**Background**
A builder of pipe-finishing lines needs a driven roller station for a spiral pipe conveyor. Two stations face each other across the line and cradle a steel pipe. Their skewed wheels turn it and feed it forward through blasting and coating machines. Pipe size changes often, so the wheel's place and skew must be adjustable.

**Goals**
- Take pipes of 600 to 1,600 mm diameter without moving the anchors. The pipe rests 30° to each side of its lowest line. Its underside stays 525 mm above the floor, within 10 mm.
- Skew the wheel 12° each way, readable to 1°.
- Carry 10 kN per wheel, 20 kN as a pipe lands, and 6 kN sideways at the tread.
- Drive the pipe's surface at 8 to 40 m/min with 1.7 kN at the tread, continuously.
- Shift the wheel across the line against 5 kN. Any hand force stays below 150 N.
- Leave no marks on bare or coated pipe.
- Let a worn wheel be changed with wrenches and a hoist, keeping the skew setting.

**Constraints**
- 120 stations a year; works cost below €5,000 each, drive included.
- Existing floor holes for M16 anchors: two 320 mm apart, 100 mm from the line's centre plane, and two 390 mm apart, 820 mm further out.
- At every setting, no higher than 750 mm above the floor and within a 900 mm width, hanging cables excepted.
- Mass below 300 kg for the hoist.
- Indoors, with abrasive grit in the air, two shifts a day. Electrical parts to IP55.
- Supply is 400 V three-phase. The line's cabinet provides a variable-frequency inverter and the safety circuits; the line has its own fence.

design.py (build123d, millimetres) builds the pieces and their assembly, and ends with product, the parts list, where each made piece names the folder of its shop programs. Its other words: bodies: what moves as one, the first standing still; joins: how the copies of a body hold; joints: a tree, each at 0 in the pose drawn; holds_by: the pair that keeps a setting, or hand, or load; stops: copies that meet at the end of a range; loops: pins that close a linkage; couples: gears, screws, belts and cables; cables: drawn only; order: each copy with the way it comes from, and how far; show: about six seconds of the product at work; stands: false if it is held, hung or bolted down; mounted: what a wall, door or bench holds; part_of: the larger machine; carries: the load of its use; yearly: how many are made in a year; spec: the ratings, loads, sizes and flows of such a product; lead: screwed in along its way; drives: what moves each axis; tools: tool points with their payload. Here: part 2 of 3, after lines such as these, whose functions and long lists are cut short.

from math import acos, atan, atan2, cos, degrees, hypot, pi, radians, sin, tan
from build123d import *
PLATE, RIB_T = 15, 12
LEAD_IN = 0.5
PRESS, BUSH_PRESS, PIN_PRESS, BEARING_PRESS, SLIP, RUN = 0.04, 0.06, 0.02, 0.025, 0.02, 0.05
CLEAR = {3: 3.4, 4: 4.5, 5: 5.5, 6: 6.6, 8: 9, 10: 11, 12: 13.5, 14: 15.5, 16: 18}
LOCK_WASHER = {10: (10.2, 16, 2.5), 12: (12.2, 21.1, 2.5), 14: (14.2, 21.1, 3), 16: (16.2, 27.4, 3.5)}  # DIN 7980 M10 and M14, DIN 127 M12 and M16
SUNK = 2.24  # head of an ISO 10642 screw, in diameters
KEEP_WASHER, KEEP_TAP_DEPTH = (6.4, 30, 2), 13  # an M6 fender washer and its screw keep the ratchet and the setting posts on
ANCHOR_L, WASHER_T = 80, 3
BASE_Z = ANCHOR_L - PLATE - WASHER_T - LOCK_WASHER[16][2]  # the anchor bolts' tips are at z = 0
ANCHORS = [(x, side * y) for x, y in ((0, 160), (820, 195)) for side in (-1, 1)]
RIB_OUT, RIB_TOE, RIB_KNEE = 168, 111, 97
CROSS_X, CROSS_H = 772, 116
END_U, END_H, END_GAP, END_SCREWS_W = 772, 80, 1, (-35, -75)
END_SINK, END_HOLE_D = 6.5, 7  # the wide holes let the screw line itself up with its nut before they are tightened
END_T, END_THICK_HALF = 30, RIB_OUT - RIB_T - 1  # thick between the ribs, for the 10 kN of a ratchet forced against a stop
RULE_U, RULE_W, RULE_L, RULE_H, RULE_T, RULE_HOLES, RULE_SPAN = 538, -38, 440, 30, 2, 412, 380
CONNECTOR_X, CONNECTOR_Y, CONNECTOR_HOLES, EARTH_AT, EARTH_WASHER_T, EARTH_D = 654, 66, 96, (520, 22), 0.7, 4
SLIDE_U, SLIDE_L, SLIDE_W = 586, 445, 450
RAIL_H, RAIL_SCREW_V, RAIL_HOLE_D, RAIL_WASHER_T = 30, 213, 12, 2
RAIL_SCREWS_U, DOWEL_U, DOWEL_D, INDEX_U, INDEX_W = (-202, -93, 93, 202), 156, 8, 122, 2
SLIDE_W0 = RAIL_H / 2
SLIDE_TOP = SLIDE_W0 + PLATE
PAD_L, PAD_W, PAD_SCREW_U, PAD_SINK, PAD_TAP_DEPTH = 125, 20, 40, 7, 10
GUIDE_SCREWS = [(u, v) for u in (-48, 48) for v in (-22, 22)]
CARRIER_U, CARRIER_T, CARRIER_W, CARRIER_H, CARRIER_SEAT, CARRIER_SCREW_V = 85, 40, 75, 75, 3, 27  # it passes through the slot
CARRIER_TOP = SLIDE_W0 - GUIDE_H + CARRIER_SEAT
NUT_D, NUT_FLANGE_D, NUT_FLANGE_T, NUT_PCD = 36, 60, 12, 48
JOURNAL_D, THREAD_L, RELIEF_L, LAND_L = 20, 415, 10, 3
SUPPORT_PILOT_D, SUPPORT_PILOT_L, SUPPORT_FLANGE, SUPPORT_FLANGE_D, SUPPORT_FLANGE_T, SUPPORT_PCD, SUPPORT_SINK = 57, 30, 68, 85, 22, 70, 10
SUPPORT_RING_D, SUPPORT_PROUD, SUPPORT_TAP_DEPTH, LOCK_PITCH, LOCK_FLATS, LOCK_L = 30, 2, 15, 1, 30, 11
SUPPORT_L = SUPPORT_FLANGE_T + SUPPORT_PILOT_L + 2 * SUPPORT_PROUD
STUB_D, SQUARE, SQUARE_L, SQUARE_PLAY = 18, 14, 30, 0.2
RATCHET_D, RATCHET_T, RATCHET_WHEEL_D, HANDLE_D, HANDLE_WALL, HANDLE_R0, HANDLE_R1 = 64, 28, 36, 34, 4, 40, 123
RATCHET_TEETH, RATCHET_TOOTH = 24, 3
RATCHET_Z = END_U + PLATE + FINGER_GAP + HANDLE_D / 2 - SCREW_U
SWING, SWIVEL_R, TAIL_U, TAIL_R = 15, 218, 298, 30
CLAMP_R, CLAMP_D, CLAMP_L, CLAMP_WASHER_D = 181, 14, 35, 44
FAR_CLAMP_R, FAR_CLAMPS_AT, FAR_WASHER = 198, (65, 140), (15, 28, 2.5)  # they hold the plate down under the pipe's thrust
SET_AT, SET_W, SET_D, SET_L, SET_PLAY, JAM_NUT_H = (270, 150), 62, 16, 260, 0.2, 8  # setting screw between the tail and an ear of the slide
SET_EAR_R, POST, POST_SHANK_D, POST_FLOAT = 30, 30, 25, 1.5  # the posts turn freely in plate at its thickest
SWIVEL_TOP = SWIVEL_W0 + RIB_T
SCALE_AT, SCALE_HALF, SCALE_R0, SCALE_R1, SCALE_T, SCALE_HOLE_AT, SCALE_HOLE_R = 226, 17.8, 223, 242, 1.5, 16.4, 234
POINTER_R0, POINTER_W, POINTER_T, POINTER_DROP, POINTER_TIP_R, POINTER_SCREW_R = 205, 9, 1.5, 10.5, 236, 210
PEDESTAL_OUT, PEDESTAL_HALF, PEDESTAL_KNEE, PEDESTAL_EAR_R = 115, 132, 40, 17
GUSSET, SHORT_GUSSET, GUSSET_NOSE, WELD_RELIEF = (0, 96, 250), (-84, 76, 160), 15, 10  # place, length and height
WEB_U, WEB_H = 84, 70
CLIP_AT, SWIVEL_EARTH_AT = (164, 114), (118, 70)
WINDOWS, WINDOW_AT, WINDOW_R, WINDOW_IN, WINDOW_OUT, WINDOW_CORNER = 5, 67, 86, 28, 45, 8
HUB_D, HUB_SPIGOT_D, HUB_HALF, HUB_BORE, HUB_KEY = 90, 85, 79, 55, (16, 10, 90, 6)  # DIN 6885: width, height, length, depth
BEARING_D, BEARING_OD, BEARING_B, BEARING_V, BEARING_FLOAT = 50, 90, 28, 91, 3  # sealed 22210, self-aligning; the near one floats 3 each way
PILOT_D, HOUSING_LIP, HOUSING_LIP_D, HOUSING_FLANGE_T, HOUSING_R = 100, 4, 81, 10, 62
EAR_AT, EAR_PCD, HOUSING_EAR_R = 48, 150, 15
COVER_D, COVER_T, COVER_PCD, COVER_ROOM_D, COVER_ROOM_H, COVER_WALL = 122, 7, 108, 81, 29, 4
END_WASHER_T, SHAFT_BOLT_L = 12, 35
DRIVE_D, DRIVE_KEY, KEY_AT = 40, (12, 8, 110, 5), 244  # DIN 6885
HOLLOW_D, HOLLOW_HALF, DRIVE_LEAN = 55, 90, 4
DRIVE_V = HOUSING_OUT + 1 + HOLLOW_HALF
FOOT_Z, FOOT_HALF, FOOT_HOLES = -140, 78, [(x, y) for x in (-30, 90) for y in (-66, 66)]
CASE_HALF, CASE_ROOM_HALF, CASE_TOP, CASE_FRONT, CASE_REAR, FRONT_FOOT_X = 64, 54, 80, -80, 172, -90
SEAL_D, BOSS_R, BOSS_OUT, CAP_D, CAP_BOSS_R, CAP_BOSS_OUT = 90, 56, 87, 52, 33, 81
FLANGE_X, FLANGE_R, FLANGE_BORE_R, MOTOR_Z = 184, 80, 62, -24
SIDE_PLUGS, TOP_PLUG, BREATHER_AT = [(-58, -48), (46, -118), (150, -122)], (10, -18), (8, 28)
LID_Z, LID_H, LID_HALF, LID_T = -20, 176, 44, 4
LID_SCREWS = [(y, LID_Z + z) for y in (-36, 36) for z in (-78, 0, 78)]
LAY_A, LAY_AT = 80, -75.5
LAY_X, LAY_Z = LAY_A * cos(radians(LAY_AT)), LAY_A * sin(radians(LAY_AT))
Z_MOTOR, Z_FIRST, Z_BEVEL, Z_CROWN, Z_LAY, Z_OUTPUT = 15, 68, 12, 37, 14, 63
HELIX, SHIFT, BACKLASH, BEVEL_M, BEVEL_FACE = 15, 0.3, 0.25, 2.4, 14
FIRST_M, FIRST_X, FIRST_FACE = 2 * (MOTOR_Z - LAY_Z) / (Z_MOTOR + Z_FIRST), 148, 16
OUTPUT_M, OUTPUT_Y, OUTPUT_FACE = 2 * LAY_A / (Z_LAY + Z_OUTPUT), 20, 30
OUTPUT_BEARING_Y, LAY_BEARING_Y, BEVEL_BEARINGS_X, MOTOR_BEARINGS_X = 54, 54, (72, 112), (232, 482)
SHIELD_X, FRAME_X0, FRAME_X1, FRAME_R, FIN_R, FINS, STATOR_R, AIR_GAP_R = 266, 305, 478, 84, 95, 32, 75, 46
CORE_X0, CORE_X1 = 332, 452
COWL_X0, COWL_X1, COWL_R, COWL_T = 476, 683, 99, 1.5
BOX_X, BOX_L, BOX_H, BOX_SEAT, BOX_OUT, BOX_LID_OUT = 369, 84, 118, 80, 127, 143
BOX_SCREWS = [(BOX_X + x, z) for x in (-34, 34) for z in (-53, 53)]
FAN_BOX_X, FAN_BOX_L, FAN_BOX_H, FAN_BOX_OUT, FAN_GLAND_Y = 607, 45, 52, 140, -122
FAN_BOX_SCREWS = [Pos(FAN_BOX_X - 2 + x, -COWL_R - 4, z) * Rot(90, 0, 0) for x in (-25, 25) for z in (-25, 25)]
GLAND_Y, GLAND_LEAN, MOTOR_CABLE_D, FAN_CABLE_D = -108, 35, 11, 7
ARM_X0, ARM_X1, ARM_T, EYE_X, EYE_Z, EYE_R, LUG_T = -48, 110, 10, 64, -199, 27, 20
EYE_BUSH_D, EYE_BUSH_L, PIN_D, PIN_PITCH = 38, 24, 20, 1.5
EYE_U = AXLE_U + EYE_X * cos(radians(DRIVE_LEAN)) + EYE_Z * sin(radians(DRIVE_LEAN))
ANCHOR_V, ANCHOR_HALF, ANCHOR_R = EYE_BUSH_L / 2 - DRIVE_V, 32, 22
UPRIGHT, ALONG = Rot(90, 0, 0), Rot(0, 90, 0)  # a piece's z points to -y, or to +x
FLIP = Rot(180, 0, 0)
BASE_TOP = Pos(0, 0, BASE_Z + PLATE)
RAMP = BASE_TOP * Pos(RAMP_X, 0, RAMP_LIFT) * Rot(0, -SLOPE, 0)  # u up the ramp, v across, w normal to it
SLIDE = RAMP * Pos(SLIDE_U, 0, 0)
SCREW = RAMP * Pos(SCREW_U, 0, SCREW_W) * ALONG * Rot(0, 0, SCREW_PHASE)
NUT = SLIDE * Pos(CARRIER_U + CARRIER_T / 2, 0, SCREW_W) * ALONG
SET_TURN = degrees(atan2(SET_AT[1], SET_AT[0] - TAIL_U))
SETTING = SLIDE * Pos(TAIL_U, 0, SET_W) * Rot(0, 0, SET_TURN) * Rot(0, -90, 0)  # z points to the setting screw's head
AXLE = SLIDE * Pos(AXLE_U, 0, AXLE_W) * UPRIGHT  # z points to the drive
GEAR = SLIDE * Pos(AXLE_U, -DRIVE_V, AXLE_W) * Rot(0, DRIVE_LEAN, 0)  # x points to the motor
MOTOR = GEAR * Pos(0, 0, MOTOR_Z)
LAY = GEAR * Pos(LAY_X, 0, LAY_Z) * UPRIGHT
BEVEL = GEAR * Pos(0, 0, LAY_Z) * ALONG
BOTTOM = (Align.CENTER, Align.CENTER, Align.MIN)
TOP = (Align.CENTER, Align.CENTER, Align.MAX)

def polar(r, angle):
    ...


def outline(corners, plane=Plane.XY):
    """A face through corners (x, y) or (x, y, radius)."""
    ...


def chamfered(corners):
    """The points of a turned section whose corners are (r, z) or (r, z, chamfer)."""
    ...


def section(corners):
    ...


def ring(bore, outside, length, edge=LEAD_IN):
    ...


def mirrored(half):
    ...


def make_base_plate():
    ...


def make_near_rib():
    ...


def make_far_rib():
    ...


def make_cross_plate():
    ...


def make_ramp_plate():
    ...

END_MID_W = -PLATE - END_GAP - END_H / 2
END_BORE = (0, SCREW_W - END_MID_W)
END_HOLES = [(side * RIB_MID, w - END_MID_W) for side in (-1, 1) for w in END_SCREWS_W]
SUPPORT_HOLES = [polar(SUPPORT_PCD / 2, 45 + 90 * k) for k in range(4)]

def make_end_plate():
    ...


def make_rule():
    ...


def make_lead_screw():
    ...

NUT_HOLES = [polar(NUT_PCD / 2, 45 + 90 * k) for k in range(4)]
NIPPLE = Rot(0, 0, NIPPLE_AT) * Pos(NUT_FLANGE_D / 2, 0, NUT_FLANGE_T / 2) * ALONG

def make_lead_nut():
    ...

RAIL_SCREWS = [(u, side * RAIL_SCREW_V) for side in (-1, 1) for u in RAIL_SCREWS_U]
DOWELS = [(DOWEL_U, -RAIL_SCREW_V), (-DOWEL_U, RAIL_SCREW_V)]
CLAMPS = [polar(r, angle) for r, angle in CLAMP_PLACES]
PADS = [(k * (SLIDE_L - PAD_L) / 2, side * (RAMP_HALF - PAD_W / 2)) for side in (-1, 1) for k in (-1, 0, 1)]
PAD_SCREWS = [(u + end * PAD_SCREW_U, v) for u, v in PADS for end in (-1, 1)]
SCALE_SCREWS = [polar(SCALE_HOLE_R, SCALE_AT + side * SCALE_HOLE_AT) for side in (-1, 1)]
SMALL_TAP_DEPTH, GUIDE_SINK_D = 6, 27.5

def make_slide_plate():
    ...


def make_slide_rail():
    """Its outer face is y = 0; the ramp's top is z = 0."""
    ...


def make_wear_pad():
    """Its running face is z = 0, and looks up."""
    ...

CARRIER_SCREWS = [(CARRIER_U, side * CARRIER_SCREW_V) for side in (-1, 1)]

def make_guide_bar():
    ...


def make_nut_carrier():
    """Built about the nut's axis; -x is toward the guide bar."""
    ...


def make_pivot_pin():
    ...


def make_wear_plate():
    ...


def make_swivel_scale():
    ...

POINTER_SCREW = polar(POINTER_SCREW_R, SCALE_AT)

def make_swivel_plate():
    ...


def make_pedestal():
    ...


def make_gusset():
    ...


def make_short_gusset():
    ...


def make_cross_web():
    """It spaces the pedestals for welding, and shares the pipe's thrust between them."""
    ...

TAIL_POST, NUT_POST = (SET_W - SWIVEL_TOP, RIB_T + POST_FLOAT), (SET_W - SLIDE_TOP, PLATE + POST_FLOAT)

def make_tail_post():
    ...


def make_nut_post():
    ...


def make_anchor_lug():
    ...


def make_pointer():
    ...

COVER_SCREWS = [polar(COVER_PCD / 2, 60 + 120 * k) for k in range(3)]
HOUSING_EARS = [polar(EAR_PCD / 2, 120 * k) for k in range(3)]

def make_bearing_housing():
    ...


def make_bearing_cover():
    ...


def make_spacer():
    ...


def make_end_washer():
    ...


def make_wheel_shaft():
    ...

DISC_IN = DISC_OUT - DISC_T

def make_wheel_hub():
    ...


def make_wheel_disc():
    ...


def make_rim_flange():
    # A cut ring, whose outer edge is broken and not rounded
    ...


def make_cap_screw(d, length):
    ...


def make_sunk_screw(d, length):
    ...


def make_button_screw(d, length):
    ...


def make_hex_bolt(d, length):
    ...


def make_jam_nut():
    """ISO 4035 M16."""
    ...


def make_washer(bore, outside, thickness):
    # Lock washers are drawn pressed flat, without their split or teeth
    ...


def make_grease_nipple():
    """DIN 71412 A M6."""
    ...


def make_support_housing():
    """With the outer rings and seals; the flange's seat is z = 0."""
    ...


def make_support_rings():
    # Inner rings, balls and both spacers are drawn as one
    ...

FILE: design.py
def make_support_nut():
    # Its locking set screw is left out
    with BuildPart() as nut:
        Cylinder(LOCK_FLATS / 2, LOCK_L, align=BOTTOM)
        with BuildSketch(Plane.XY.offset(LOCK_L)):
            RectangleRounded(LOCK_FLATS + 0.2, LOCK_FLATS + 0.2, 4)
        extrude(amount=-8)
        Hole(JOURNAL_D / 2)
    return nut.part


def make_ratchet_head():
    """The lever on its face sets the way that it drives."""
    # The sprung pawl is drawn in one with the head
    bore = RATCHET_WHEEL_D / 2 + RUN
    with BuildPart() as head:
        Cylinder(RATCHET_D / 2, RATCHET_T)
        chamfer(head.edges().filter_by(GeomType.CIRCLE), 1.5)
        with Locations(Pos(0, -HANDLE_R0, 0) * UPRIGHT):
            Cylinder(HANDLE_D / 2 - HANDLE_WALL, 25, align=BOTTOM)
            Box(HANDLE_D, RATCHET_T, 16, align=TOP)
        with Locations((0, -30, RATCHET_T / 2)):
            Box(20, 6, 5, align=BOTTOM)
        Hole(bore)
        Cylinder(bore + 4, RATCHET_T - 10, mode=Mode.SUBTRACT)
        with Locations((0, -bore - 4, 0)):
            Box(RATCHET_TOOTH - 0.2, 2 * RATCHET_TOOTH - 0.5, RATCHET_T - 10)
    return head.part


def make_ratchet_wheel():
    r, z = RATCHET_WHEEL_D / 2, RATCHET_T / 2 - 5 - RUN
    with BuildPart() as wheel:
        revolve(section(mirrored([(0, SQUARE_L / 2), (r, SQUARE_L / 2, LEAD_IN), (r, z), (r + 4, z)])), Axis.Z)
        with PolarLocations(r + 4, RATCHET_TEETH):
            Box(2 * RATCHET_TOOTH, RATCHET_TOOTH, RATCHET_T, mode=Mode.SUBTRACT)
        Box(SQUARE + SQUARE_PLAY, SQUARE + SQUARE_PLAY, SQUARE_L, mode=Mode.SUBTRACT)
    return wheel.part


def make_ratchet_handle():
    with BuildPart() as tube:
        revolve(section(ring(HANDLE_D - 2 * HANDLE_WALL, HANDLE_D, HANDLE_R1 - HANDLE_R0)), Axis.Z)
    return tube.part


def make_dowel(d, length):
    with BuildPart() as dowel:
        revolve(section([(0, 0), (d / 2, 0, d / 10), (d / 2, length, d / 10), (0, length)]), Axis.Z)
    return dowel.part


def make_parallel_key(width, height, length, depth):
    with BuildPart() as key:
        with BuildSketch(Plane((-depth, 0, 0), x_dir=(0, 0, 1), z_dir=(1, 0, 0))):
            SlotOverall(length, width)
        extrude(amount=height)
    return key.part


def make_inner_ring(bore, outside, width, balls):
    """Inner ring of a deep-groove bearing."""
    # The balls turn with it and have no cage
    wall, middle = (outside - bore) / 2, (outside + bore) / 4
    with BuildPart() as inner:
        revolve(section([(bore / 2, 0, LEAD_IN), (bore / 2 + 0.3 * wall, 0), (bore / 2 + 0.3 * wall, width), (bore / 2, width, LEAD_IN)]), Axis.Z)
        with Locations((0, 0, width / 2)), PolarLocations(middle, balls, 10):
            Sphere(0.29 * wall)
    return inner.part


def make_outer_ring(bore, outside, width):
    wall, middle = (outside - bore) / 2, (outside + bore) / 4
    with BuildPart() as outer:
        revolve(section([(outside / 2 - 0.3 * wall, 0), (outside / 2, 0, LEAD_IN), (outside / 2, width, LEAD_IN), (outside / 2 - 0.3 * wall, width)]), Axis.Z)
        with Locations((0, 0, width / 2)):
            Torus(middle, 0.29 * wall + 0.05, mode=Mode.SUBTRACT)
    return outer.part


RACE_R, INNER_RING_R, ROLLER_AT, ROLLER_D, ROLLER_L, ROLLER_LEAN = 41, 31, 35.8, 9.8, 8.5, 8.5


def make_roller_inner():
    """Inner ring of the spherical roller bearing."""
    # Its two rows of rollers turn with it and are drawn straight
    with BuildPart() as inner:
        revolve(section(ring(BEARING_D, 2 * INNER_RING_R, BEARING_B)), Axis.Z)
        with Locations(*[Pos(0, 0, BEARING_B / 2) * Rot(0, 0, 20 * k + 5 * row) * Rot(0, row * ROLLER_LEAN, 0) * Pos(ROLLER_AT, 0, 0) for row in (-1, 1) for k in range(18)]):
            Cylinder(ROLLER_D / 2, ROLLER_L)
    return inner.part


def make_roller_outer():
    with BuildPart() as outer:
        revolve(section(ring(2 * INNER_RING_R, BEARING_OD, BEARING_B)), Axis.Z)
        with Locations((0, 0, BEARING_B / 2)):
            Sphere(RACE_R, mode=Mode.SUBTRACT)
        for z in (1, BEARING_B - 2):  # seals
            revolve(section([(INNER_RING_R + 0.1, z), (RACE_R, z), (RACE_R, z + 1), (INNER_RING_R + 0.1, z + 1)]), Axis.Z)
    return outer.part


def make_cone(bore, outside, width, rollers):
    """Inner ring of a tapered roller bearing, with its rollers; the large end is z = 0."""
    wall, middle = (outside - bore) / 2, (outside + bore) / 4
    with BuildPart() as cone:
        revolve(section([(bore / 2, 0), (middle - 0.17 * wall + width / 10, 0), (middle - 0.17 * wall - width / 10, width), (bore / 2, width)]), Axis.Z)
        with PolarLocations(middle, rollers, 10), Locations(Pos(0, 0, width / 2) * Rot(0, -degrees(atan(0.2)), 0)):
            Cylinder(0.2 * wall, 0.7 * width)
    return cone.part


def make_cup(bore, outside, width):
    race = (outside + bore) / 4 + 0.102 * (outside - bore) + 0.08
    with BuildPart() as cup:
        revolve(section([(race + width / 10, 0), (outside / 2, 0), (outside / 2, width), (race - width / 10, width)]), Axis.Z)
    return cup.part


def make_lip_seal(bore, outside, width, grip):
    """DIN 3760; its closed side is z = width, and its lip is drawn as it stands free of the shaft."""
    r0, r1, lip = bore / 2, outside / 2, bore / 2 - grip
    with BuildPart() as seal:
        revolve(section([(lip, 1), (r0 + 2, 1), (r0 + 2, width - 2), (r1 - 2, width - 2), (r1 - 2, 0), (r1, 0, LEAD_IN), (r1, width), (r0 + 0.5, width), (r0 + 0.5, 4), (lip, 2)]), Axis.Z)
    return seal.part


def make_torque_bush():
    inner, outer, step = PIN_D / 2 + RUN, EYE_BUSH_D / 2, (EYE_BUSH_L - LUG_T) / 2
    with BuildPart() as bush:
        revolve(section([(inner, 0), (inner + 3, 0), (inner + 3, step), (outer, step, LEAD_IN), (outer, step + LUG_T, LEAD_IN), (inner + 3, step + LUG_T),
                         (inner + 3, EYE_BUSH_L), (inner, EYE_BUSH_L)]), Axis.Z)
    return bush.part


CLIP_H, CLIP_PITCH, CLIP_HOLE_Z, CLIP_EARTH = 24, 24, 12, (19, 5)


def make_cable_clamp():
    # Two halves that the screw draws onto the cables, drawn as one
    with BuildPart() as clamp:
        Box(46, 24, CLIP_H, align=BOTTOM)
        fillet(clamp.edges().filter_by(Axis.Z), 3)
        Hole(CLEAR[6] / 2)
        for x, z, d in ((-CLIP_PITCH / 2, CLIP_HOLE_Z, MOTOR_CABLE_D), (CLIP_PITCH / 2, CLIP_HOLE_Z, FAN_CABLE_D), (*CLIP_EARTH, EARTH_D)):
            with Locations(Pos(x, 0, z) * UPRIGHT):
                Cylinder(d / 2 + 0.1, 30, mode=Mode.SUBTRACT)
    return clamp.part


CONNECTOR_W, CONNECTOR_H, CONNECTOR_D, CONNECTOR_EAR_T = 58, 80, 46, 5
CONNECTOR_GLANDS = [(-8, 20, MOTOR_CABLE_D), (-8, -18, FAN_CABLE_D), (17, 0, EARTH_D)]


def make_connector_box():
    """Stands on z = 0; glands on the lid, the keyed socket for the line's cable on +x, the earth lead's grommet on -x."""
    # Box, screwed lid, gasket and grommet are drawn as one
    with BuildPart() as box:
        with BuildSketch():
            RectangleRounded(CONNECTOR_W, CONNECTOR_H, 6)
        extrude(amount=CONNECTOR_D)
        with BuildSketch():
            SlotCenterToCenter(CONNECTOR_HOLES, 18, rotation=90)
        extrude(amount=CONNECTOR_EAR_T)
        with Locations(Pos(CONNECTOR_W / 2, 0, CONNECTOR_D / 2 + 3) * ALONG):
            Cylinder(16, 18, align=BOTTOM)
            with Locations((0, 0, 5)):
                Cylinder(13, 13, align=BOTTOM, mode=Mode.SUBTRACT)
                with Locations((13, 0)):
                    Box(3, 4, 13, align=BOTTOM, mode=Mode.SUBTRACT)
                with PolarLocations(8.5, 10):
                    Cylinder(1, 9, align=BOTTOM)
        with Locations((0, 0, 3)):
            Box(CONNECTOR_W - 6, CONNECTOR_H - 8, CONNECTOR_D - 6, align=BOTTOM, mode=Mode.SUBTRACT)
            Box(30, 60, 12, align=BOTTOM)  # terminal strip
        for x, y, d in CONNECTOR_GLANDS:
            with BuildSketch(Plane((x, y, CONNECTOR_D))):
                RegularPolygon(d / 2 + 6, 6, major_radius=False)
            extrude(amount=18)
            with Locations((x, y, CONNECTOR_D - 4)):
                Cylinder(d / 2 + 0.1, 30, align=BOTTOM, mode=Mode.SUBTRACT)
        with Locations(Pos(-CONNECTOR_W / 2, -16, 10) * ALONG):
            Cylinder(2.2, 10, mode=Mode.SUBTRACT)
        with GridLocations(0, CONNECTOR_HOLES, 1, 2):
            Hole(CLEAR[6] / 2)
    return box.part


def make_earth_lug():
    with BuildPart() as lug:
        Cylinder(6, 1, align=BOTTOM)
        Box(22, 6, 1, align=(Align.MIN, Align.CENTER, Align.MIN))
        with Locations((16, 0, 0)):
            Box(12, 6, 6, align=BOTTOM)
        Hole(6.4 / 2)
    return lug.part


# ================================================================== gear unit, bought with its motor
def across(y):
    """The gear case's side view, at y; an extrusion runs toward -y."""
    return Plane.XZ.offset(-y)


def make_gear_case():
    upper = [(CASE_FRONT - 10, -120), (CASE_FRONT - 10, CASE_TOP), (30, CASE_TOP, 24), (74, 33, 24), (CASE_REAR, 33), (CASE_REAR, -120)]
    lower = [(CASE_FRONT, FOOT_Z + 2), (CASE_REAR, FOOT_Z + 2, 4), (CASE_REAR, -60), (CASE_FRONT, -60)]
    foot = [(-72, FOOT_Z), (-1, FOOT_Z), (1, FOOT_Z + 2), (57, FOOT_Z + 2), (59, FOOT_Z), (112, FOOT_Z), (128, -134), (126, -124, 4), (105, -120), (72, -120, 8), (60, -133, 4),
            (36, -133, 4), (26, -122, 8), (-14, -117), (-62, -117, 3), (-64, -84, 8), (-76, -62, 8), (-76, 28, 8), (-66, 40, 8), (-66, 84, 3), (-83, 84), (FRONT_FOOT_X, 77),
            (FRONT_FOOT_X, 41), (-87, 38), (-87, -71), (FRONT_FOOT_X, -74), (FRONT_FOOT_X, -106)]
    lifting_rib = [(-26, CASE_TOP - 1), (-26, CASE_TOP + 0.5), (30, CASE_TOP + 2), (87, 88, 14), (136, 53, 20), (165, 55), (165, 25), (60, 25)]  # it runs out in the parting seam
    rib_blend = [(30, CASE_TOP - 4), (32, CASE_TOP - 1), (76, 36, 24), (160, 36), (160, 25), (60, 25)]
    brow = [(-72, CASE_TOP - 8), (-72, 84), (-64, 84, 6), (-52, CASE_TOP), (-52, CASE_TOP - 8)]
    pockets = [[(76, -80, 3), (99, -80, 3), (99, -118), (76, -118)], [(-62, -85), (0, -85), (0, -118), (-62, -118)]]  # room over the foot holes
    room = [(CASE_FRONT + 8, -130, 10), (CASE_FRONT + 8, CASE_TOP - 8, 16), (26, CASE_TOP - 8, 16), (70, 25, 24), (CASE_REAR - 8, 25), (CASE_REAR - 8, -130, 4)]
    boss = [(0, CASE_HALF - 12), (BOSS_R + 13, CASE_HALF - 12), (BOSS_R + 13, CASE_HALF - 1), (BOSS_R + 3, CASE_HALF + 2, 9), (BOSS_R, BOSS_OUT, 3), (0, BOSS_OUT)]
    flange = [(146, 0), (146, 52), (162, FLANGE_R - 1, 6), (FLANGE_X, FLANGE_R), (FLANGE_X, 0)]
    with BuildPart() as case:
        extrude(outline(upper, Plane.XZ), CASE_HALF, both=True)
        fillet([e for e in case.edges() if abs(e.center().Y) > CASE_HALF - 0.1 and e.center().Z > 30], 16)
        split(bisect_by=Plane.YZ.offset(CASE_FRONT))
        extrude(outline(lower, Plane.XZ), CASE_HALF, both=True)
        extrude(outline(lifting_rib, Plane.XZ), 6, both=True)
        extrude(outline(rib_blend, Plane.XZ), 9, both=True)
        with Locations((-72, 0, LID_Z + LID_H / 2 + 2)):  # the recess between the front feet
            Box(20, 2 * LID_HALF + 4, 20, align=(Align.MAX, Align.CENTER, Align.MIN), mode=Mode.SUBTRACT)
        extrude(outline(brow, Plane.XZ), LID_HALF + 2, both=True)
        with Locations(Pos(79, 0, 61) * UPRIGHT):
            Cylinder(11, 14, mode=Mode.SUBTRACT)
        revolve(outline(flange, Plane.XY.offset(MOTOR_Z)), Axis((0, 0, MOTOR_Z), (1, 0, 0)))
        for side in (-1, 1):
            middle = side * (FOOT_HALF + LID_HALF + 2) / 2
            for pocket in pockets:
                extrude(outline(pocket, across(side * CASE_HALF)), 5, both=True, mode=Mode.SUBTRACT)
            with BuildPart():
                extrude(outline(foot, across(middle)), (FOOT_HALF - LID_HALF - 2) / 2, both=True)
                fillet(faces().sort_by(Axis.Y)[-(side > 0)].edges(), 1.5)
            revolve(outline([(r, side * y, *rest) for r, y, *rest in boss]), Axis.Y)
            with Locations(Plane((LAY_X, side * CASE_ROOM_HALF, LAY_Z), z_dir=(0, side, 0))):
                Cone(CAP_BOSS_R + 2, CAP_BOSS_R - 0.5, CAP_BOSS_OUT - CASE_ROOM_HALF, align=BOTTOM)
            extrude(outline([(66, -113, 8), (132, -116, 3), (120, -130), (58, -130)], across(side * CASE_HALF)), 4, both=True)
        extrude(outline(room, Plane.XZ), CASE_ROOM_HALF, both=True, mode=Mode.SUBTRACT)
        with Locations((BEVEL_BEARINGS_X[0], 0, LAY_Z)):  # the bevel pinion's bearing wall
            with Locations(ALONG):
                Cylinder(31, 55, align=BOTTOM)
            with Locations((28, 0, 0)):
                Box(14, 2 * CASE_HALF - 4, 40)
            with Locations((28, 0, -40)):
                Box(40, 14, 34)
            with Locations(ALONG):
                Cylinder(47 / 2, 15, align=BOTTOM, mode=Mode.SUBTRACT)
                Cylinder(20, 55, align=BOTTOM, mode=Mode.SUBTRACT)
                with Locations((0, 0, 40)):
                    Cylinder(47 / 2, 15, align=BOTTOM, mode=Mode.SUBTRACT)
        with Locations(Pos(FLANGE_X, 0, MOTOR_Z) * ALONG):
            Cylinder(FLANGE_BORE_R, 21, align=TOP, mode=Mode.SUBTRACT)
        with Locations(*[Pos(FLANGE_X, 0, MOTOR_Z) * Rot(turn - 18, 0, 0) * Pos(0, -FLANGE_R, 0) for turn in (0, 180)]):  # notches to prise the flange off
            Box(8, 10, 12, mode=Mode.SUBTRACT)
        with Locations(UPRIGHT):
            Cylinder(SEAL_D / 2, 2 * HOLLOW_HALF, mode=Mode.SUBTRACT)
            with Locations((LAY_X, LAY_Z)):
                Cylinder(CAP_D / 2, 2 * HOLLOW_HALF, mode=Mode.SUBTRACT)
        with Locations((CASE_FRONT, 0, LID_Z)):
            Box(20, 2 * LID_HALF - 28, LID_H - 32, mode=Mode.SUBTRACT)
        with Locations(*[Pos(CASE_FRONT, y, z) * Rot(0, -90, 0) for y, z in LID_SCREWS]):
            Hole(6 / 2, 7)
        with Locations(*[Pos(FRONT_FOOT_X, side * 66, z) * Rot(0, -90, 0) for side in (-1, 1) for z in (62, -90)]):
            Hole(13 / 2, 16)
        with Locations(*[(x, y, FOOT_Z) for x, y in FOOT_HOLES]):
            Cylinder(12 / 2, 27, align=BOTTOM, mode=Mode.SUBTRACT)
        with Locations(*PLUG_PLACES, Pos(*BREATHER_AT, CASE_TOP)):
            Cylinder(11, 12, align=BOTTOM, mode=Mode.SUBTRACT)
            Cylinder(10 / 2, 10, align=TOP, mode=Mode.SUBTRACT)
    return case.part


PLUG_PLACES = [*[Pos(x, 1 - CASE_HALF, z) * UPRIGHT for x, z in SIDE_PLUGS], Pos(*TOP_PLUG, CASE_TOP - 1)]


def make_oil_plug():
    with BuildPart() as plug:
        revolve(section([(0, -7), (5, -7, LEAD_IN), (5, 0), (9, 0), (9, 3, LEAD_IN), (0, 3)]), Axis.Z)
        with BuildSketch(Plane.XY.offset(3)):
            RegularPolygon(3, 6, major_radius=False)
        extrude(amount=-5, mode=Mode.SUBTRACT)
    return plug.part


def make_breather():
    with BuildPart() as breather:
        with BuildSketch():
            RegularPolygon(8.5, 6, major_radius=False)
        extrude(amount=6)
        revolve(outline([(0, -7), (5, -7), (5, 6), (4, 6), (4, 9), (6, 9), (6, 16, 3), (0, 16)], Plane.XZ), Axis.Z)
    return breather.part


def make_inspection_cover():
    with BuildPart() as cover:
        with BuildSketch(Plane.YZ):
            with Locations((0, LID_Z)):
                RectangleRounded(2 * LID_HALF, LID_H, 8)
            with Locations(*LID_SCREWS):
                Circle(CLEAR[6] / 2, mode=Mode.SUBTRACT)
        extrude(amount=-LID_T)
    return cover.part


def make_cover_bolt():
    with BuildPart() as bolt:
        with BuildSketch():
            RegularPolygon(5, 6, major_radius=False)
        extrude(amount=4)
        Cylinder(3, 10, align=TOP)
    return bolt.part


def make_bore_cap():
    with BuildPart() as cap:
        revolve(section([(0, -2), (CAP_D / 2 - 2, -2), (CAP_D / 2 - 2, -8), (CAP_D / 2, -8), (CAP_D / 2, 0, LEAD_IN), (0, 0)]), Axis.Z)
    return cap.part


def flank(teeth, module, shift):
    """Radius and half angle at root, base, middle and tip of an involute tooth."""
    pitch, angle = teeth * module / 2, radians(20)
    base, root, tip = pitch * cos(angle), pitch - (1.25 - shift) * module, pitch + (0.95 + shift) * module
    half = (pi * module / 2 + 2 * shift * module * tan(angle) - BACKLASH / 2) / (2 * pitch) + tan(angle) - angle
    start = max(base, root)
    radii = [root] * (start > root + 0.05) + [start, (start + tip) / 2, tip]
    return [(r, half - tan(acos(min(base / r, 1))) + acos(min(base / r, 1))) for r in radii]


def tooth_edges(left, right):
    """Up one flank, over the tip and down the other."""
    stems = [Edge.make_line(*left[:2]), Edge.make_line(*right[:2])] if len(left) > 3 else []
    return [*stems, Edge.make_three_point_arc(*left[-3:]), Edge.make_line(left[-1], right[-1]), Edge.make_three_point_arc(*right[-3:])]


def helical(teeth, module, shift, face, hand, phase):
    """A helical gear about z; in its middle plane, z = 0, a tooth points at phase."""
    twist = hand * degrees(face * tan(radians(HELIX)) / (teeth * module / 2))
    rows = [[[(*polar(r, phase - twist / 2 + 360 * k / teeth + side * degrees(half)), -face / 2) for r, half in flank(teeth, module, shift)] for side in (-1, 1)] for k in range(teeth)]
    edges = [edge for k, (left, right) in enumerate(rows) for edge in (*tooth_edges(left, right), Edge.make_line(rows[k - 1][1][0], left[0]))]
    return Solid.extrude_linear_with_rotation(Face(Wire(edges)), (0, 0, 0), (0, 0, face), twist)


def bevel(teeth, mate, shift, phase):
    """The teeth of a bevel gear whose apex is the origin, and the corners of the root cone under them."""
    # Spiral teeth are drawn straight
    cone, reach = atan(teeth / mate), BEVEL_M * hypot(teeth, mate) / 2
    back = reach * tan(cone)
    place = lambda along, up: (along * sin(cone) + up * cos(cone), along * cos(cone) - up * sin(cone))
    rows = flank(teeth / cos(cone), BEVEL_M, shift)
    sides = [[(place(reach, r * cos(half) - back)[0], side * r * sin(half), place(reach, r * cos(half) - back)[1]) for r, half in rows] for side in (-1, 1)]
    sunk = [(place(reach, rows[0][0] - back - 1.5)[0], row[0][1], place(reach, rows[0][0] - back - 1.5)[1]) for row in sides]
    heel = Wire([*tooth_edges(*sides), Edge.make_line(sides[0][0], sunk[0]), Edge.make_line(*sunk), Edge.make_line(sunk[1], sides[1][0])])
    toe = heel.transform_geometry(Matrix([[(1 - BEVEL_FACE / reach) * (i == j) for j in range(4)] for i in range(3)]))
    tooth, dip = Solid.make_loft([heel, toe], ruled=True), (rows[0][0] - back - 0.2) / reach
    corners = [place(along, along * dip - down) for along, down in ((reach - BEVEL_FACE - 0.4, 2), (reach - BEVEL_FACE - 0.4, 0), (reach + 0.4, 0), (reach + 0.4, 2.5))]
    return [tooth.rotate(Axis.Z, phase + 360 * k / teeth) for k in range(teeth)], corners


def make_hollow_shaft():
    r = HOLLOW_D / 2
    with BuildPart() as shaft:
        revolve(section(mirrored([(DRIVE_D / 2, HOLLOW_HALF, LEAD_IN), (r, HOLLOW_HALF, LEAD_IN), (r, OUTPUT_BEARING_Y), (r + 2.5, OUTPUT_BEARING_Y)])), Axis.Z)
        Box(DRIVE_D / 2 + DRIVE_KEY[1] - DRIVE_KEY[3] + 0.3, DRIVE_KEY[0], 2 * HOLLOW_HALF, align=(Align.MIN, Align.CENTER, Align.CENTER), mode=Mode.SUBTRACT)
        with Locations((-r - 2.5, 0, -OUTPUT_Y)):  # the gear's key
            Box(8, 14, OUTPUT_FACE - 4)
    return shaft.part


def make_output_gear():
    with BuildPart() as gear:
        add(helical(Z_OUTPUT, OUTPUT_M, -SHIFT, OUTPUT_FACE, 1, LAY_AT - KEY_AT - DRIVE_LEAN))
        Hole(HOLLOW_D / 2 + 2.5)
        with Locations((-HOLLOW_D / 2 - 2.5, 0, 0)):
            Box(8.6, 14, OUTPUT_FACE, mode=Mode.SUBTRACT)
    return gear.part


def make_lay_shaft():
    with BuildPart() as shaft:
        with Locations((0, 0, -OUTPUT_Y)):
            add(helical(Z_LAY, OUTPUT_M, SHIFT, OUTPUT_FACE + 2, -1, LAY_AT + 180 + 180 / Z_LAY))
        Cylinder(25 / 2 - 0.5, 2 * LAY_BEARING_Y)
        for side in (-1, 1):
            revolve(section([(0, side * 40), (15, side * 40), (15, side * LAY_BEARING_Y), (25 / 2, side * LAY_BEARING_Y), (25 / 2, side * (LAY_BEARING_Y + 16)), (0, side * (LAY_BEARING_Y + 16))]), Axis.Z)
        with Locations((0, 0, 12)):
            Cylinder(14, 28, align=BOTTOM)
        with Locations((14, 0, 28)):  # the crown wheel's key
            Box(6, 8, 20)
    return shaft.part


def make_crown_wheel():
    teeth, cone = bevel(Z_CROWN, Z_BEVEL, -SHIFT, 180 / Z_CROWN)
    with BuildPart() as wheel:
        revolve(section([(14, cone[0][1]), *cone, (cone[3][0] - 4, 26), (24, 26), (24, 40), (14, 40)]), Axis.Z)
        add(teeth)
        with Locations((14, 0, 25)):
            Box(6.6, 8, 30, mode=Mode.SUBTRACT)
    return wheel.part


def make_bevel_pinion():
    teeth, cone = bevel(Z_BEVEL, Z_CROWN, SHIFT, 270)
    seat, end = BEVEL_BEARINGS_X[0] - LAY_X, FIRST_X + FIRST_FACE / 2 - LAY_X
    with BuildPart() as pinion:
        revolve(section([(0, cone[1][1]), *cone[1:3], (cone[2][0], seat), (10, seat), (10, end), (0, end)]), Axis.Z)
        add(teeth)
        with Locations((10, 0, FIRST_X - LAY_X)):  # the first gear's key
            Box(5, 6, FIRST_FACE - 2)
    return pinion.part


def make_first_gear():
    with BuildPart() as gear:
        add(helical(Z_FIRST, FIRST_M, -SHIFT, FIRST_FACE, 1, 180))
        with Locations((0, 0, -FIRST_FACE / 2)):
            Cylinder(14, FIRST_X - FIRST_FACE / 2 - BEVEL_BEARINGS_X[1] - 15, align=TOP)
        Hole(10)
        with Locations((10, 0, 0)):
            Box(5.6, 6, 3 * FIRST_FACE, mode=Mode.SUBTRACT)
    return gear.part


# ================================================================== motor and blower, built along x
def make_motor_adapter():
    x0, seat = FLANGE_X, MOTOR_BEARINGS_X[0]
    corners = [(x0 - 4, FLANGE_BORE_R), (x0, FLANGE_BORE_R), (x0, 78), (200, 78), (200, 63), (218, 63), (218, 88), (246, 88), (247, 86), (250, 86), (250, 72), (SHIELD_X, 72),
               (SHIELD_X, 62), (seat + 17, 58), (seat + 17, 31), (seat, 31), (seat, 27), (222, 27), (222, 20), (212, 20), (212, 52), (x0 - 4, 56)]
    with BuildPart() as adapter:
        revolve(outline(corners), Axis.X)
    return adapter.part


def make_front_shield():
    with BuildPart() as shield:
        revolve(outline([(SHIELD_X, 62), (SHIELD_X, 89, 1.5), (FRAME_X0, 89), (FRAME_X0, 82), (SHIELD_X + 7, 82), (SHIELD_X + 7, 62)]), Axis.X)
    return shield.part


def make_motor_frame():
    fin = [(FRAME_X0, FRAME_R - 1), (FRAME_X0, 89), (FRAME_X0 + 14, FIN_R), (FRAME_X1, FIN_R), (FRAME_X1, FRAME_R - 1)]
    with BuildPart() as frame:
        with Locations(*[Rot(360 * (k + 0.5) / FINS, 0, 0) * Pos(0, 0, -1.75) for k in range(FINS)]):
            add(Solid.extrude(outline(fin).face(), (0, 0, 3.5)))
        revolve(outline([(FRAME_X0, STATOR_R), (FRAME_X0, 89), (FRAME_X0 + 5, 89), (FRAME_X0 + 12, FRAME_R), (FRAME_X1, FRAME_R), (FRAME_X1, STATOR_R)]), Axis.X)
        with Locations(*[(x, y, z) for x in (355, 428) for y in (-56, 56) for z in (-66, 66)]):  # pads for feet
            Box(24, 16, 22)
        with Locations((BOX_X, -BOX_SEAT, 0)):
            Box(BOX_L, 40, BOX_H, align=(Align.CENTER, Align.MAX, Align.CENTER), mode=Mode.SUBTRACT)
            Box(BOX_L, 28, BOX_H, align=(Align.CENTER, Align.MIN, Align.CENTER))
        with Locations(Pos(FRAME_X0, 0, 0) * ALONG):
            Cylinder(STATOR_R, FRAME_X1 - FRAME_X0, align=BOTTOM, mode=Mode.SUBTRACT)
        with Locations(Pos(LEAD_X, -BOX_SEAT, LEAD_Z) * UPRIGHT):  # way for the winding's leads
            Cylinder(6, 40, mode=Mode.SUBTRACT)
    return frame.part


LEAD_X, LEAD_Z = 340, 0


def make_stator():
    with BuildPart() as stator:
        revolve(outline([(CORE_X0 + 16, AIR_GAP_R), (CORE_X0 + 16, STATOR_R), (CORE_X1, STATOR_R), (CORE_X1, AIR_GAP_R)]), Axis.X)
    return stator.part


def make_end_winding():
    with BuildPart() as winding:
        revolve(outline([(0, AIR_GAP_R + 3), (24, AIR_GAP_R + 3, 7), (24, STATOR_R - 9, 7), (0, STATOR_R - 9)]), Axis.X)
    return winding.part


def make_rotor():
    front, rear = MOTOR_BEARINGS_X
    r = AIR_GAP_R - 0.4
    half = [(FIRST_X, 0), (FIRST_X, 7), (162, 7), (162, 10), (205, 10), (205, 12.5), (front + 17, 12.5), (front + 17, 15), (CORE_X0 + 4, 15), (CORE_X0 + 4, 28), (CORE_X0 + 2, 28),
            (CORE_X0 + 2, r - 3), (CORE_X0 + 16, r - 2), (CORE_X0 + 16, r), (CORE_X1, r), (CORE_X1, r - 2), (CORE_X1 + 14, r - 3), (CORE_X1 + 14, 28), (CORE_X1 + 12, 28),
            (CORE_X1 + 12, 15), (rear, 15), (rear, 12.5), (rear + 16, 12.5), (rear + 16, 0)]
    with BuildPart() as rotor:
        revolve(outline(half), Axis.X)
        with Locations(Pos(FIRST_X, 0, 0) * ALONG):
            add(helical(Z_MOTOR, FIRST_M, SHIFT, FIRST_FACE + 2, -1, 180 / Z_MOTOR))
    return rotor.part


def make_rear_shield():
    seat = MOTOR_BEARINGS_X[1]
    with BuildPart() as shield:
        revolve(outline([(FRAME_X1, STATOR_R), (FRAME_X1, FRAME_R), (seat + 16, FRAME_R, 8), (seat + 22, 34), (seat + 22, 0), (seat + 18, 0), (seat + 18, 22), (seat + 15, 22),
                         (seat + 15, 26), (seat, 26), (seat, 33), (seat + 14, 35), (seat + 10, STATOR_R)]), Axis.X)
        with BuildSketch(Plane.YZ.offset(FRAME_X1 + 2)):  # lugs that carry the cowl
            with PolarLocations(FRAME_R + 6, 4, 45):
                Rectangle(20, 16)
            Circle(COWL_R - COWL_T, mode=Mode.INTERSECT)
        extrude(amount=12)
    return shield.part


FAN_LEAD_X = FAN_BOX_X + 10


def make_cowl():
    inner = COWL_R - COWL_T
    with BuildPart() as cowl:
        revolve(outline([(COWL_X0, inner), (COWL_X0, COWL_R), (COWL_X1, COWL_R, 10), (COWL_X1, 0), (COWL_X1 - COWL_T, 0), (COWL_X1 - COWL_T, inner, 10 - COWL_T)]), Axis.X)
        with BuildSketch(Plane.YZ.offset(COWL_X1)):  # air inlet
            for r in range(84, 40, -9):
                Circle(r)
                Circle(r - 6, mode=Mode.SUBTRACT)
            with PolarLocations(0, 4, 0, 180):
                Rectangle(2 * COWL_R, 6, mode=Mode.SUBTRACT)
        extrude(amount=-COWL_T, mode=Mode.SUBTRACT)
        with Locations(Pos(FAN_LEAD_X, -COWL_R, 0) * UPRIGHT):
            Cylinder(4, 10, mode=Mode.SUBTRACT)
    return cowl.part


FAN_MOTOR_X, FAN_HUB_X = 606, 560


def make_fan_motor():
    x0, x1 = FAN_MOTOR_X, COWL_X1 - COWL_T
    with BuildPart() as motor:
        revolve(outline([(x0, 5), (x0, 36, 5), (x1, 36), (x1, 0), (x1 - 4, 0), (x1 - 4, 5), (x1 - 14, 5), (x1 - 14, 20.4), (x0 + 12, 20.4), (x0 + 12, 5)]), Axis.X)
    return motor.part


def make_impeller():
    x0, x1 = FAN_MOTOR_X, COWL_X1 - COWL_T
    with BuildPart() as fan:
        revolve(outline([(FAN_HUB_X, 0), (FAN_HUB_X, 30, 6), (x0 - 4, 30), (x0 - 4, 27), (FAN_HUB_X + 5, 27), (FAN_HUB_X + 5, 4.97), (x0 + 12.1, 4.97), (x0 + 12.1, 20), (x1 - 14.1, 20),
                         (x1 - 14.1, 4.97), (x1 - 5, 4.97), (x1 - 5, 0)]), Axis.X)
        blade = Solid.extrude(outline([(-9, 27.5), (9, 27.5), (26, 88, 8), (-26, 88, 8)], Plane.XZ).face(), (0, 2, 0))
        with Locations(*[Rot(360 * k / 7, 0, 0) * Pos(FAN_HUB_X + 22, 0, 0) * Rot(0, 0, 55) for k in range(7)]):
            add(blade)
    return fan.part


def make_name_plate(length, width, radius, corner=2):
    """Bent to the radius, about x, on top."""
    with BuildPart() as plate:
        revolve(outline([(-length, radius), (length, radius), (length, radius + 0.8), (-length, radius + 0.8)]), Axis.X)
        with BuildSketch():
            RectangleRounded(length, width, corner)
        extrude(amount=2 * radius, mode=Mode.INTERSECT)
    return plate.part


def octagon(x, length, height, corner):
    return chamfered([(x - length / 2, -height / 2, corner), (x + length / 2, -height / 2, corner), (x + length / 2, height / 2, corner), (x - length / 2, height / 2, corner)])


GLAND = Pos(BOX_X, GLAND_Y, -BOX_H / 2) * Rot(180 + GLAND_LEAN, 0, 0)


def make_terminal_box():
    with BuildPart() as box:
        extrude(outline(octagon(BOX_X, BOX_L, BOX_H, 7), across(-BOX_SEAT)), BOX_OUT - BOX_SEAT)
        with Locations(GLAND):
            Cylinder(11, 14)
        extrude(outline(octagon(BOX_X, BOX_L - 6, BOX_H - 6, 14), across(-BOX_SEAT - 3)), BOX_OUT, mode=Mode.SUBTRACT)
        with BuildSketch(Plane(GLAND).offset(7)):
            RegularPolygon(10, 6, major_radius=False)
        extrude(amount=14)
        with Locations(GLAND):
            Cylinder(MOTOR_CABLE_D / 2 + 0.2, 44, mode=Mode.SUBTRACT)
        with Locations(Pos(LEAD_X, -BOX_SEAT, LEAD_Z) * UPRIGHT):
            Cylinder(6, 10, mode=Mode.SUBTRACT)
        with Locations(*[Pos(x, -BOX_OUT, z) * UPRIGHT for x, z in BOX_SCREWS]):
            Cylinder(4.5, 14, align=TOP)
            Hole(4 / 2, 10)
    return box.part

def make_terminal_board():
    with BuildPart() as board:
        Box(34, 54, 12, align=BOTTOM)
        with Locations((0, 0, 12)), GridLocations(18, 18, 2, 3):
            Cylinder(2, 10, align=BOTTOM)
            Cylinder(4, 4, align=BOTTOM)
    return board.part


def make_terminal_lid():
    with BuildPart() as lid:
        with BuildSketch(across(-BOX_OUT)):
            with Locations((BOX_X, 0)):
                RectangleRounded(BOX_L + 12, BOX_H + 10, 10)
        extrude(amount=BOX_LID_OUT - BOX_OUT - 2)
        fillet(lid.faces().sort_by(Axis.Y)[0].edges(), 3)
        with BuildSketch(across(2 - BOX_LID_OUT)):  # the raised panel, scalloped round the screws
            with Locations((BOX_X, 0)):
                Rectangle(BOX_L - 8, BOX_H - 4)
            with Locations(*BOX_SCREWS):
                Circle(8, mode=Mode.SUBTRACT)
        extrude(amount=2)
        extrude(outline(octagon(BOX_X, BOX_L - 6, BOX_H - 6, 14), across(-BOX_OUT)), BOX_LID_OUT - BOX_OUT - 4, mode=Mode.SUBTRACT)
        with Locations(*[Pos(x, -BOX_LID_OUT, z) * UPRIGHT for x, z in BOX_SCREWS]):
            CounterBoreHole(CLEAR[4] / 2, 4, 6)
    return lid.part


def make_fan_box():
    with BuildPart() as box:
        with BuildSketch(across(10 - COWL_R)):
            with Locations((FAN_BOX_X - 2, 0)):
                RectangleRounded(60, 61, 3)
        extrude(amount=14)
        with Locations(Pos(FAN_BOX_X, 0, 0) * ALONG):
            Cylinder(COWL_R, 80, mode=Mode.SUBTRACT)
        extrude(outline(octagon(FAN_BOX_X, FAN_BOX_L, FAN_BOX_H, 9), across(-COWL_R - 4)), FAN_BOX_OUT - COWL_R - 4)
        extrude(outline(octagon(FAN_BOX_X, FAN_BOX_L - 6, FAN_BOX_H - 6, 7), across(-COWL_R - 4)), FAN_BOX_OUT - COWL_R - 7, mode=Mode.SUBTRACT)
        with Locations(*[(FAN_BOX_X + side * FAN_BOX_L / 2, FAN_GLAND_Y, 0) for side in (-1, 1)]):  # knock-outs
            Box(3, 22, 24, mode=Mode.SUBTRACT)
        with Locations((FAN_BOX_X, FAN_GLAND_Y, -FAN_BOX_H / 2)):
            Cylinder(8.5, 8, align=TOP)
            Cylinder(7, 30, align=TOP)
            with Locations((0, 0, 4)):
                Cylinder(FAN_CABLE_D / 2 + 0.2, 40, align=TOP, mode=Mode.SUBTRACT)
        with Locations((FAN_BOX_X - 3, -COWL_R - 4, 6)):  # terminal strip
            Box(16, 24, 14, align=(Align.CENTER, Align.MAX, Align.CENTER))
        with Locations(Pos(FAN_LEAD_X, -COWL_R, 0) * UPRIGHT):
            Cylinder(4, 10, mode=Mode.SUBTRACT)
        with Locations(*FAN_BOX_SCREWS):
            Hole(4 / 2, 6)
    return box.part


# ================================================================== assembly
WHEEL = AXLE * Rot(0, 0, KEY_AT)
OUTPUT = WHEEL * Pos(0, 0, DRIVE_V)
SIDES = (Location(), FLIP)
HOUSINGS = (AXLE * Rot(0, 0, EAR_AT) * Pos(0, 0, PEDESTAL_OUT), AXLE * Rot(0, 0, EAR_AT) * FLIP * Pos(0, 0, PEDESTAL_OUT))
WHEEL_BEARINGS = (AXLE * Pos(0, 0, BEARING_V + BEARING_FLOAT), AXLE * FLIP * Pos(0, 0, BEARING_V))
OUTPUT_BEARINGS = [GEAR * UPRIGHT * side * Pos(0, 0, OUTPUT_BEARING_Y) for side in SIDES]
LAY_BEARINGS = [LAY * side * Pos(0, 0, LAY_BEARING_Y) for side in SIDES]
BEVEL_BEARINGS = (BEVEL * Pos(0, 0, BEVEL_BEARINGS_X[0]), BEVEL * Pos(0, 0, BEVEL_BEARINGS_X[1] + 15) * FLIP)
MOTOR_BEARINGS = [MOTOR * Pos(x, 0, 0) * ALONG for x in MOTOR_BEARINGS_X]
END_PLATE = RAMP * Location(Plane.YZ.offset(END_U + PLATE)) * Pos(0, END_MID_W, 0)
SUPPORT = END_PLATE * Pos(*END_BORE, -END_T) * FLIP
RATCHET = SCREW * Pos(0, 0, RATCHET_Z)
POSTS = (SLIDE * Pos(TAIL_U, 0, SWIVEL_TOP) * Rot(0, 0, SET_TURN), SLIDE * Pos(*SET_AT, SLIDE_TOP) * Rot(0, 0, SET_TURN))
KEEPERS = (RATCHET * Pos(0, 0, SQUARE_L / 2), POSTS[0] * FLIP * Pos(0, 0, TAIL_POST[1]), POSTS[1] * FLIP * Pos(0, 0, NUT_POST[1]))
CLAMP_SEATS = [SLIDE * Pos(u, v, SWIVEL_TOP + (WASHER_T if k < 2 else FAR_WASHER[2])) for k, (u, v) in enumerate(CLAMPS)]
RULE = RAMP * Pos(RULE_U, -RIB_OUT, RULE_W) * UPRIGHT
CONNECTOR = BASE_TOP * Pos(CONNECTOR_X, RIB_OUT, CONNECTOR_Y) * Rot(-90, 0, 0)
SWIVEL = SLIDE * Pos(0, 0, SWIVEL_TOP)
EYE = GEAR * Pos(EYE_X, 0, EYE_Z) * UPRIGHT
CLIP = SWIVEL * Pos(*CLIP_AT, 0)
EARTHS = (BASE_TOP * Pos(EARTH_AT[0], RIB_OUT, EARTH_AT[1]) * Rot(-90, 0, 0), SWIVEL * Pos(*SWIVEL_EARTH_AT, 0))

if __name__ == "__main__":
    rail, pad, disc, rim_flange = make_slide_rail(), make_wear_pad(), make_wheel_disc(), make_rim_flange()
    pedestal, housing = make_pedestal(), make_bearing_housing()
    anchor_bolt, flat_washer, lock_washer = make_hex_bolt(16, ANCHOR_L), make_washer(17, 30, WASHER_T), make_washer(*LOCK_WASHER[16])
    clamp_screw, clamp_washer, clamp_lock_washer = make_cap_screw(CLAMP_D, CLAMP_L), make_washer(15, CLAMP_WASHER_D, WASHER_T), make_washer(*LOCK_WASHER[CLAMP_D])
    rail_screw, rail_dowel = make_cap_screw(10, 35), make_dowel(DOWEL_D, 30)
    rail_washer, rail_lock_washer = make_washer(10.5, 20, RAIL_WASHER_T), make_washer(*LOCK_WASHER[10])
    guide_screw, housing_screw, foot_bolt = make_sunk_screw(12, 35), make_sunk_screw(10, 20), make_hex_bolt(12, 30)
    end_screw, cover_screw, carrier_screw, nut_screw = make_cap_screw(6, 20), make_cap_screw(6, 16), make_cap_screw(10, 90), make_cap_screw(5, 25)
    rule_screw, scale_screw, pad_screw, support_screw = make_button_screw(4, 10), make_button_screw(3, 6), make_cap_screw(5, 16), make_cap_screw(6, 25)
    far_bolt, far_washer, keep_washer, jam_nut = make_hex_bolt(CLAMP_D, CLAMP_L), make_washer(*FAR_WASHER), make_washer(*KEEP_WASHER), make_jam_nut()
    wheel_inner, wheel_outer = make_roller_inner(), make_roller_outer()
    output_inner, output_outer = make_inner_ring(HOLLOW_D, SEAL_D, 18, 13), make_outer_ring(HOLLOW_D, SEAL_D, 18)
    lay_cone, lay_cup, bevel_cone, bevel_cup = make_cone(25, CAP_D, 16, 15), make_cup(25, CAP_D, 16), make_cone(20, 47, 15, 13), make_cup(20, 47, 15)
    output_seal, cap, plug, cover_bolt = make_lip_seal(HOLLOW_D, SEAL_D, 10, 1.3), make_bore_cap(), make_oil_plug(), make_cover_bolt()
    foot_lock_washer, earth_washer, earth_lug, earth_screw = make_washer(*LOCK_WASHER[12]), make_washer(6.4, 11, EARTH_WASHER_T), make_earth_lug(), make_cap_screw(6, 12)
    winding, lid_screw, fan_box_screw = make_end_winding(), make_cap_screw(4, 16), make_button_screw(4, 5)
    assembly = Compound(children=[
        Pos(0, 0, BASE_Z) * make_base_plate(),  # Base plate-1
        BASE_TOP * Pos(0, RIB_T - RIB_OUT, 0) * UPRIGHT * make_near_rib(),  # Near rib-1
        BASE_TOP * Pos(0, RIB_OUT, 0) * UPRIGHT * make_far_rib(),  # Far rib-1
        BASE_TOP * Location(Plane.YZ.offset(CROSS_X)) * make_cross_plate(),  # Cross plate-1
        RAMP * Pos(0, 0, -PLATE) * make_ramp_plate(),  # Ramp plate-1
        *[BASE_TOP * Pos(x, y, 0) * flat_washer for x, y in ANCHORS],  # Anchor washer
        *[BASE_TOP * Pos(x, y, WASHER_T) * lock_washer for x, y in ANCHORS],  # Lock washer
        *[BASE_TOP * Pos(x, y, WASHER_T + LOCK_WASHER[16][2]) * anchor_bolt for x, y in ANCHORS],  # Anchor bolt
        RULE * make_rule(),  # Rule-1
        *[RULE * Pos(side * RULE_HOLES / 2, 0, RULE_T) * rule_screw for side in (-1, 1)],  # Rule screw
        CONNECTOR * make_connector_box(),  # Connector box-1
        *[CONNECTOR * Pos(0, side * CONNECTOR_HOLES / 2, CONNECTOR_EAR_T) * cover_screw for side in (-1, 1)],  # Connector screw
        *[place * earth_washer for place in EARTHS],  # Earth washer
        *[place * Pos(0, 0, EARTH_WASHER_T) * earth_lug for place in EARTHS],  # Earth lug
        *[place * Pos(0, 0, EARTH_WASHER_T + 1) * earth_screw for place in EARTHS],  # Earth screw
        END_PLATE * make_end_plate(),  # End plate-1
        *[END_PLATE * Pos(x, y, -END_SINK) * end_screw for x, y in END_HOLES],  # End plate screw
        SUPPORT * make_support_housing(),  # Support housing-1
        *[SUPPORT * Pos(x, y, SUPPORT_FLANGE_T - SUPPORT_SINK) * support_screw for x, y in SUPPORT_HOLES],  # Support screw
        SCREW * make_lead_screw(),  # Lead screw-1
        SCREW * make_support_rings(),  # Support rings-1
        SCREW * Pos(0, 0, SUPPORT_L) * make_support_nut(),  # Support nut-1
        RATCHET * make_ratchet_wheel(),  # Ratchet wheel-1
        RATCHET * make_ratchet_head(),  # Ratchet head-1
        RATCHET * Pos(0, -HANDLE_R0, 0) * UPRIGHT * make_ratchet_handle(),  # Ratchet handle-1
        *[place * keep_washer for place in KEEPERS],  # Keep washer
        *[place * Pos(0, 0, KEEP_WASHER[2]) * earth_screw for place in KEEPERS],  # Keep screw
        SLIDE * Pos(0, 0, SLIDE_TOP) * make_slide_plate(),  # Slide plate-1
        *[SLIDE * Pos(u, v, 0) * FLIP * pad for u, v in PADS],  # Wear pad
        *[SLIDE * Pos(u, v, PAD_SINK) * FLIP * pad_screw for u, v in PAD_SCREWS],  # Pad screw
        *[SLIDE * Rot(0, 0, turn) * Pos(0, -SLIDE_W / 2, 0) * rail for turn in (0, 180)],  # Slide rail
        *[SLIDE * Pos(u, v, SLIDE_TOP) * rail_washer for u, v in RAIL_SCREWS],  # Rail washer
        *[SLIDE * Pos(u, v, SLIDE_TOP + RAIL_WASHER_T) * rail_lock_washer for u, v in RAIL_SCREWS],  # Rail lock washer
        *[SLIDE * Pos(u, v, SLIDE_TOP + RAIL_WASHER_T + LOCK_WASHER[10][2]) * rail_screw for u, v in RAIL_SCREWS],  # Rail screw
        *[SLIDE * Pos(u, v, SLIDE_TOP - 29) * rail_dowel for u, v in DOWELS],  # Rail dowel
        SLIDE * Pos(0, 0, SLIDE_W0) * make_guide_bar(),  # Guide bar-1
        *[SLIDE * Pos(u, v, SLIDE_TOP - (GUIDE_SINK_D - SUNK * 12) / 2) * guide_screw for u, v in GUIDE_SCREWS],  # Guide screw
        NUT * make_nut_carrier(),  # Nut carrier-1
        *[SLIDE * Pos(u, v, CARRIER_TOP - CARRIER_H) * FLIP * carrier_screw for u, v in CARRIER_SCREWS],  # Carrier screw
        NUT * make_lead_nut(),  # Lead nut-1
        *[NUT * Pos(x, y, NUT_FLANGE_T) * nut_screw for x, y in NUT_HOLES],  # Nut screw
        NUT * NIPPLE * make_grease_nipple(),  # Grease nipple-1
        SLIDE * Pos(0, 0, SLIDE_TOP) * make_pivot_pin(),  # Pivot pin-1
        SLIDE * Pos(0, 0, SLIDE_TOP) * make_wear_plate(),  # Wear plate-1
        SLIDE * Pos(0, 0, SLIDE_TOP) * Rot(0, 0, SCALE_AT) * make_swivel_scale(),  # Swivel scale-1
        *[SLIDE * Pos(u, v, SLIDE_TOP + SCALE_T) * scale_screw for u, v in SCALE_SCREWS],  # Scale screw
        *[SWIVEL * Pos(u, v, 0) * clamp_washer for u, v in CLAMPS[:2]],  # Clamp washer
        *[SWIVEL * Pos(u, v, 0) * far_washer for u, v in CLAMPS[2:]],  # Far clamp washer
        *[place * clamp_lock_washer for place in CLAMP_SEATS],  # Clamp lock washer
        *[place * Pos(0, 0, LOCK_WASHER[CLAMP_D][2]) * clamp_screw for place in CLAMP_SEATS[:2]],  # Clamp screw
        *[place * Pos(0, 0, LOCK_WASHER[CLAMP_D][2]) * far_bolt for place in CLAMP_SEATS[2:]],  # Far clamp bolt
        POSTS[0] * make_tail_post(),  # Tail post-1
        POSTS[1] * make_nut_post(),  # Nut post-1
        SETTING * Pos(0, 0, POST / 2 + WASHER_T) * make_hex_bolt(SET_D, SET_L),  # Setting screw-1
        *[SETTING * side * Pos(0, 0, POST / 2 + play) * flat_washer for side, play in zip(SIDES, (0, SET_PLAY))],  # Setting washer
        *[SETTING * FLIP * Pos(0, 0, POST / 2 + SET_PLAY + WASHER_T + k * JAM_NUT_H) * jam_nut for k in (0, 1)],  # Jam nut
        SWIVEL * make_swivel_plate(),  # Swivel plate-1
        *[SWIVEL * Pos(0, v, 0) * UPRIGHT * pedestal for v in (RIB_T - PEDESTAL_OUT, PEDESTAL_OUT)],  # Pedestal
        SWIVEL * Pos(GUSSET[0] - RIB_T / 2, PEDESTAL_OUT, 0) * Location(Plane.YZ) * make_gusset(),  # Gusset-1
        SWIVEL * Pos(SHORT_GUSSET[0] - RIB_T / 2, PEDESTAL_OUT, 0) * Location(Plane.YZ) * make_short_gusset(),  # Short gusset-1
        SWIVEL * Pos(WEB_U - RIB_T / 2, 0, 0) * Location(Plane.YZ) * make_cross_web(),  # Cross web-1
        SWIVEL * Pos(EYE_U, ANCHOR_V + LUG_T, 0) * UPRIGHT * make_anchor_lug(),  # Anchor lug-1
        SWIVEL * Rot(0, 0, SCALE_AT) * make_pointer(),  # Pointer-1
        SWIVEL * Pos(*POINTER_SCREW, POINTER_T) * scale_screw,  # Pointer screw-1
        CLIP * make_cable_clamp(),  # Cable clamp-1
        CLIP * Pos(0, 0, CLIP_H) * make_cap_screw(6, 35),  # Cable clamp screw-1
        *[place * housing for place in HOUSINGS],  # Bearing housing
        *[place * Pos(x, y, HOUSING_FLANGE_T) * housing_screw for place in HOUSINGS for x, y in HOUSING_EARS],  # Housing screw
        *[place * wheel_outer for place in WHEEL_BEARINGS],  # Wheel bearing outer
        *[place * wheel_inner for place in WHEEL_BEARINGS],  # Wheel bearing inner
        HOUSINGS[1] * Pos(0, 0, HOUSING_FLANGE_T) * make_bearing_cover(),  # Bearing cover-1
        *[HOUSINGS[1] * Pos(x, y, HOUSING_FLANGE_T + COVER_T) * cover_screw for x, y in COVER_SCREWS],  # Cover screw
        WHEEL * make_wheel_shaft(),  # Wheel shaft-1
        WHEEL * Pos(HUB_BORE / 2, 0, 0) * make_parallel_key(*HUB_KEY),  # Hub key-1
        OUTPUT * Pos(DRIVE_D / 2, 0, 0) * make_parallel_key(*DRIVE_KEY),  # Drive key-1
        WHEEL * Pos(0, 0, -BEARING_V) * make_spacer(),  # Spacer-1
        WHEEL * FLIP * Pos(0, 0, BEARING_V + BEARING_B) * make_end_washer(),  # End washer-1
        WHEEL * FLIP * Pos(0, 0, BEARING_V + BEARING_B + END_WASHER_T) * lock_washer,  # Shaft lock washer-1
        WHEEL * FLIP * Pos(0, 0, BEARING_V + BEARING_B + END_WASHER_T + LOCK_WASHER[16][2]) * make_hex_bolt(16, SHAFT_BOLT_L),  # Shaft bolt-1
        WHEEL * make_wheel_hub(),  # Wheel hub-1
        *[AXLE * Rot(0, 0, WINDOW_AT) * side * Pos(0, 0, DISC_IN) * disc for side in SIDES],  # Wheel disc
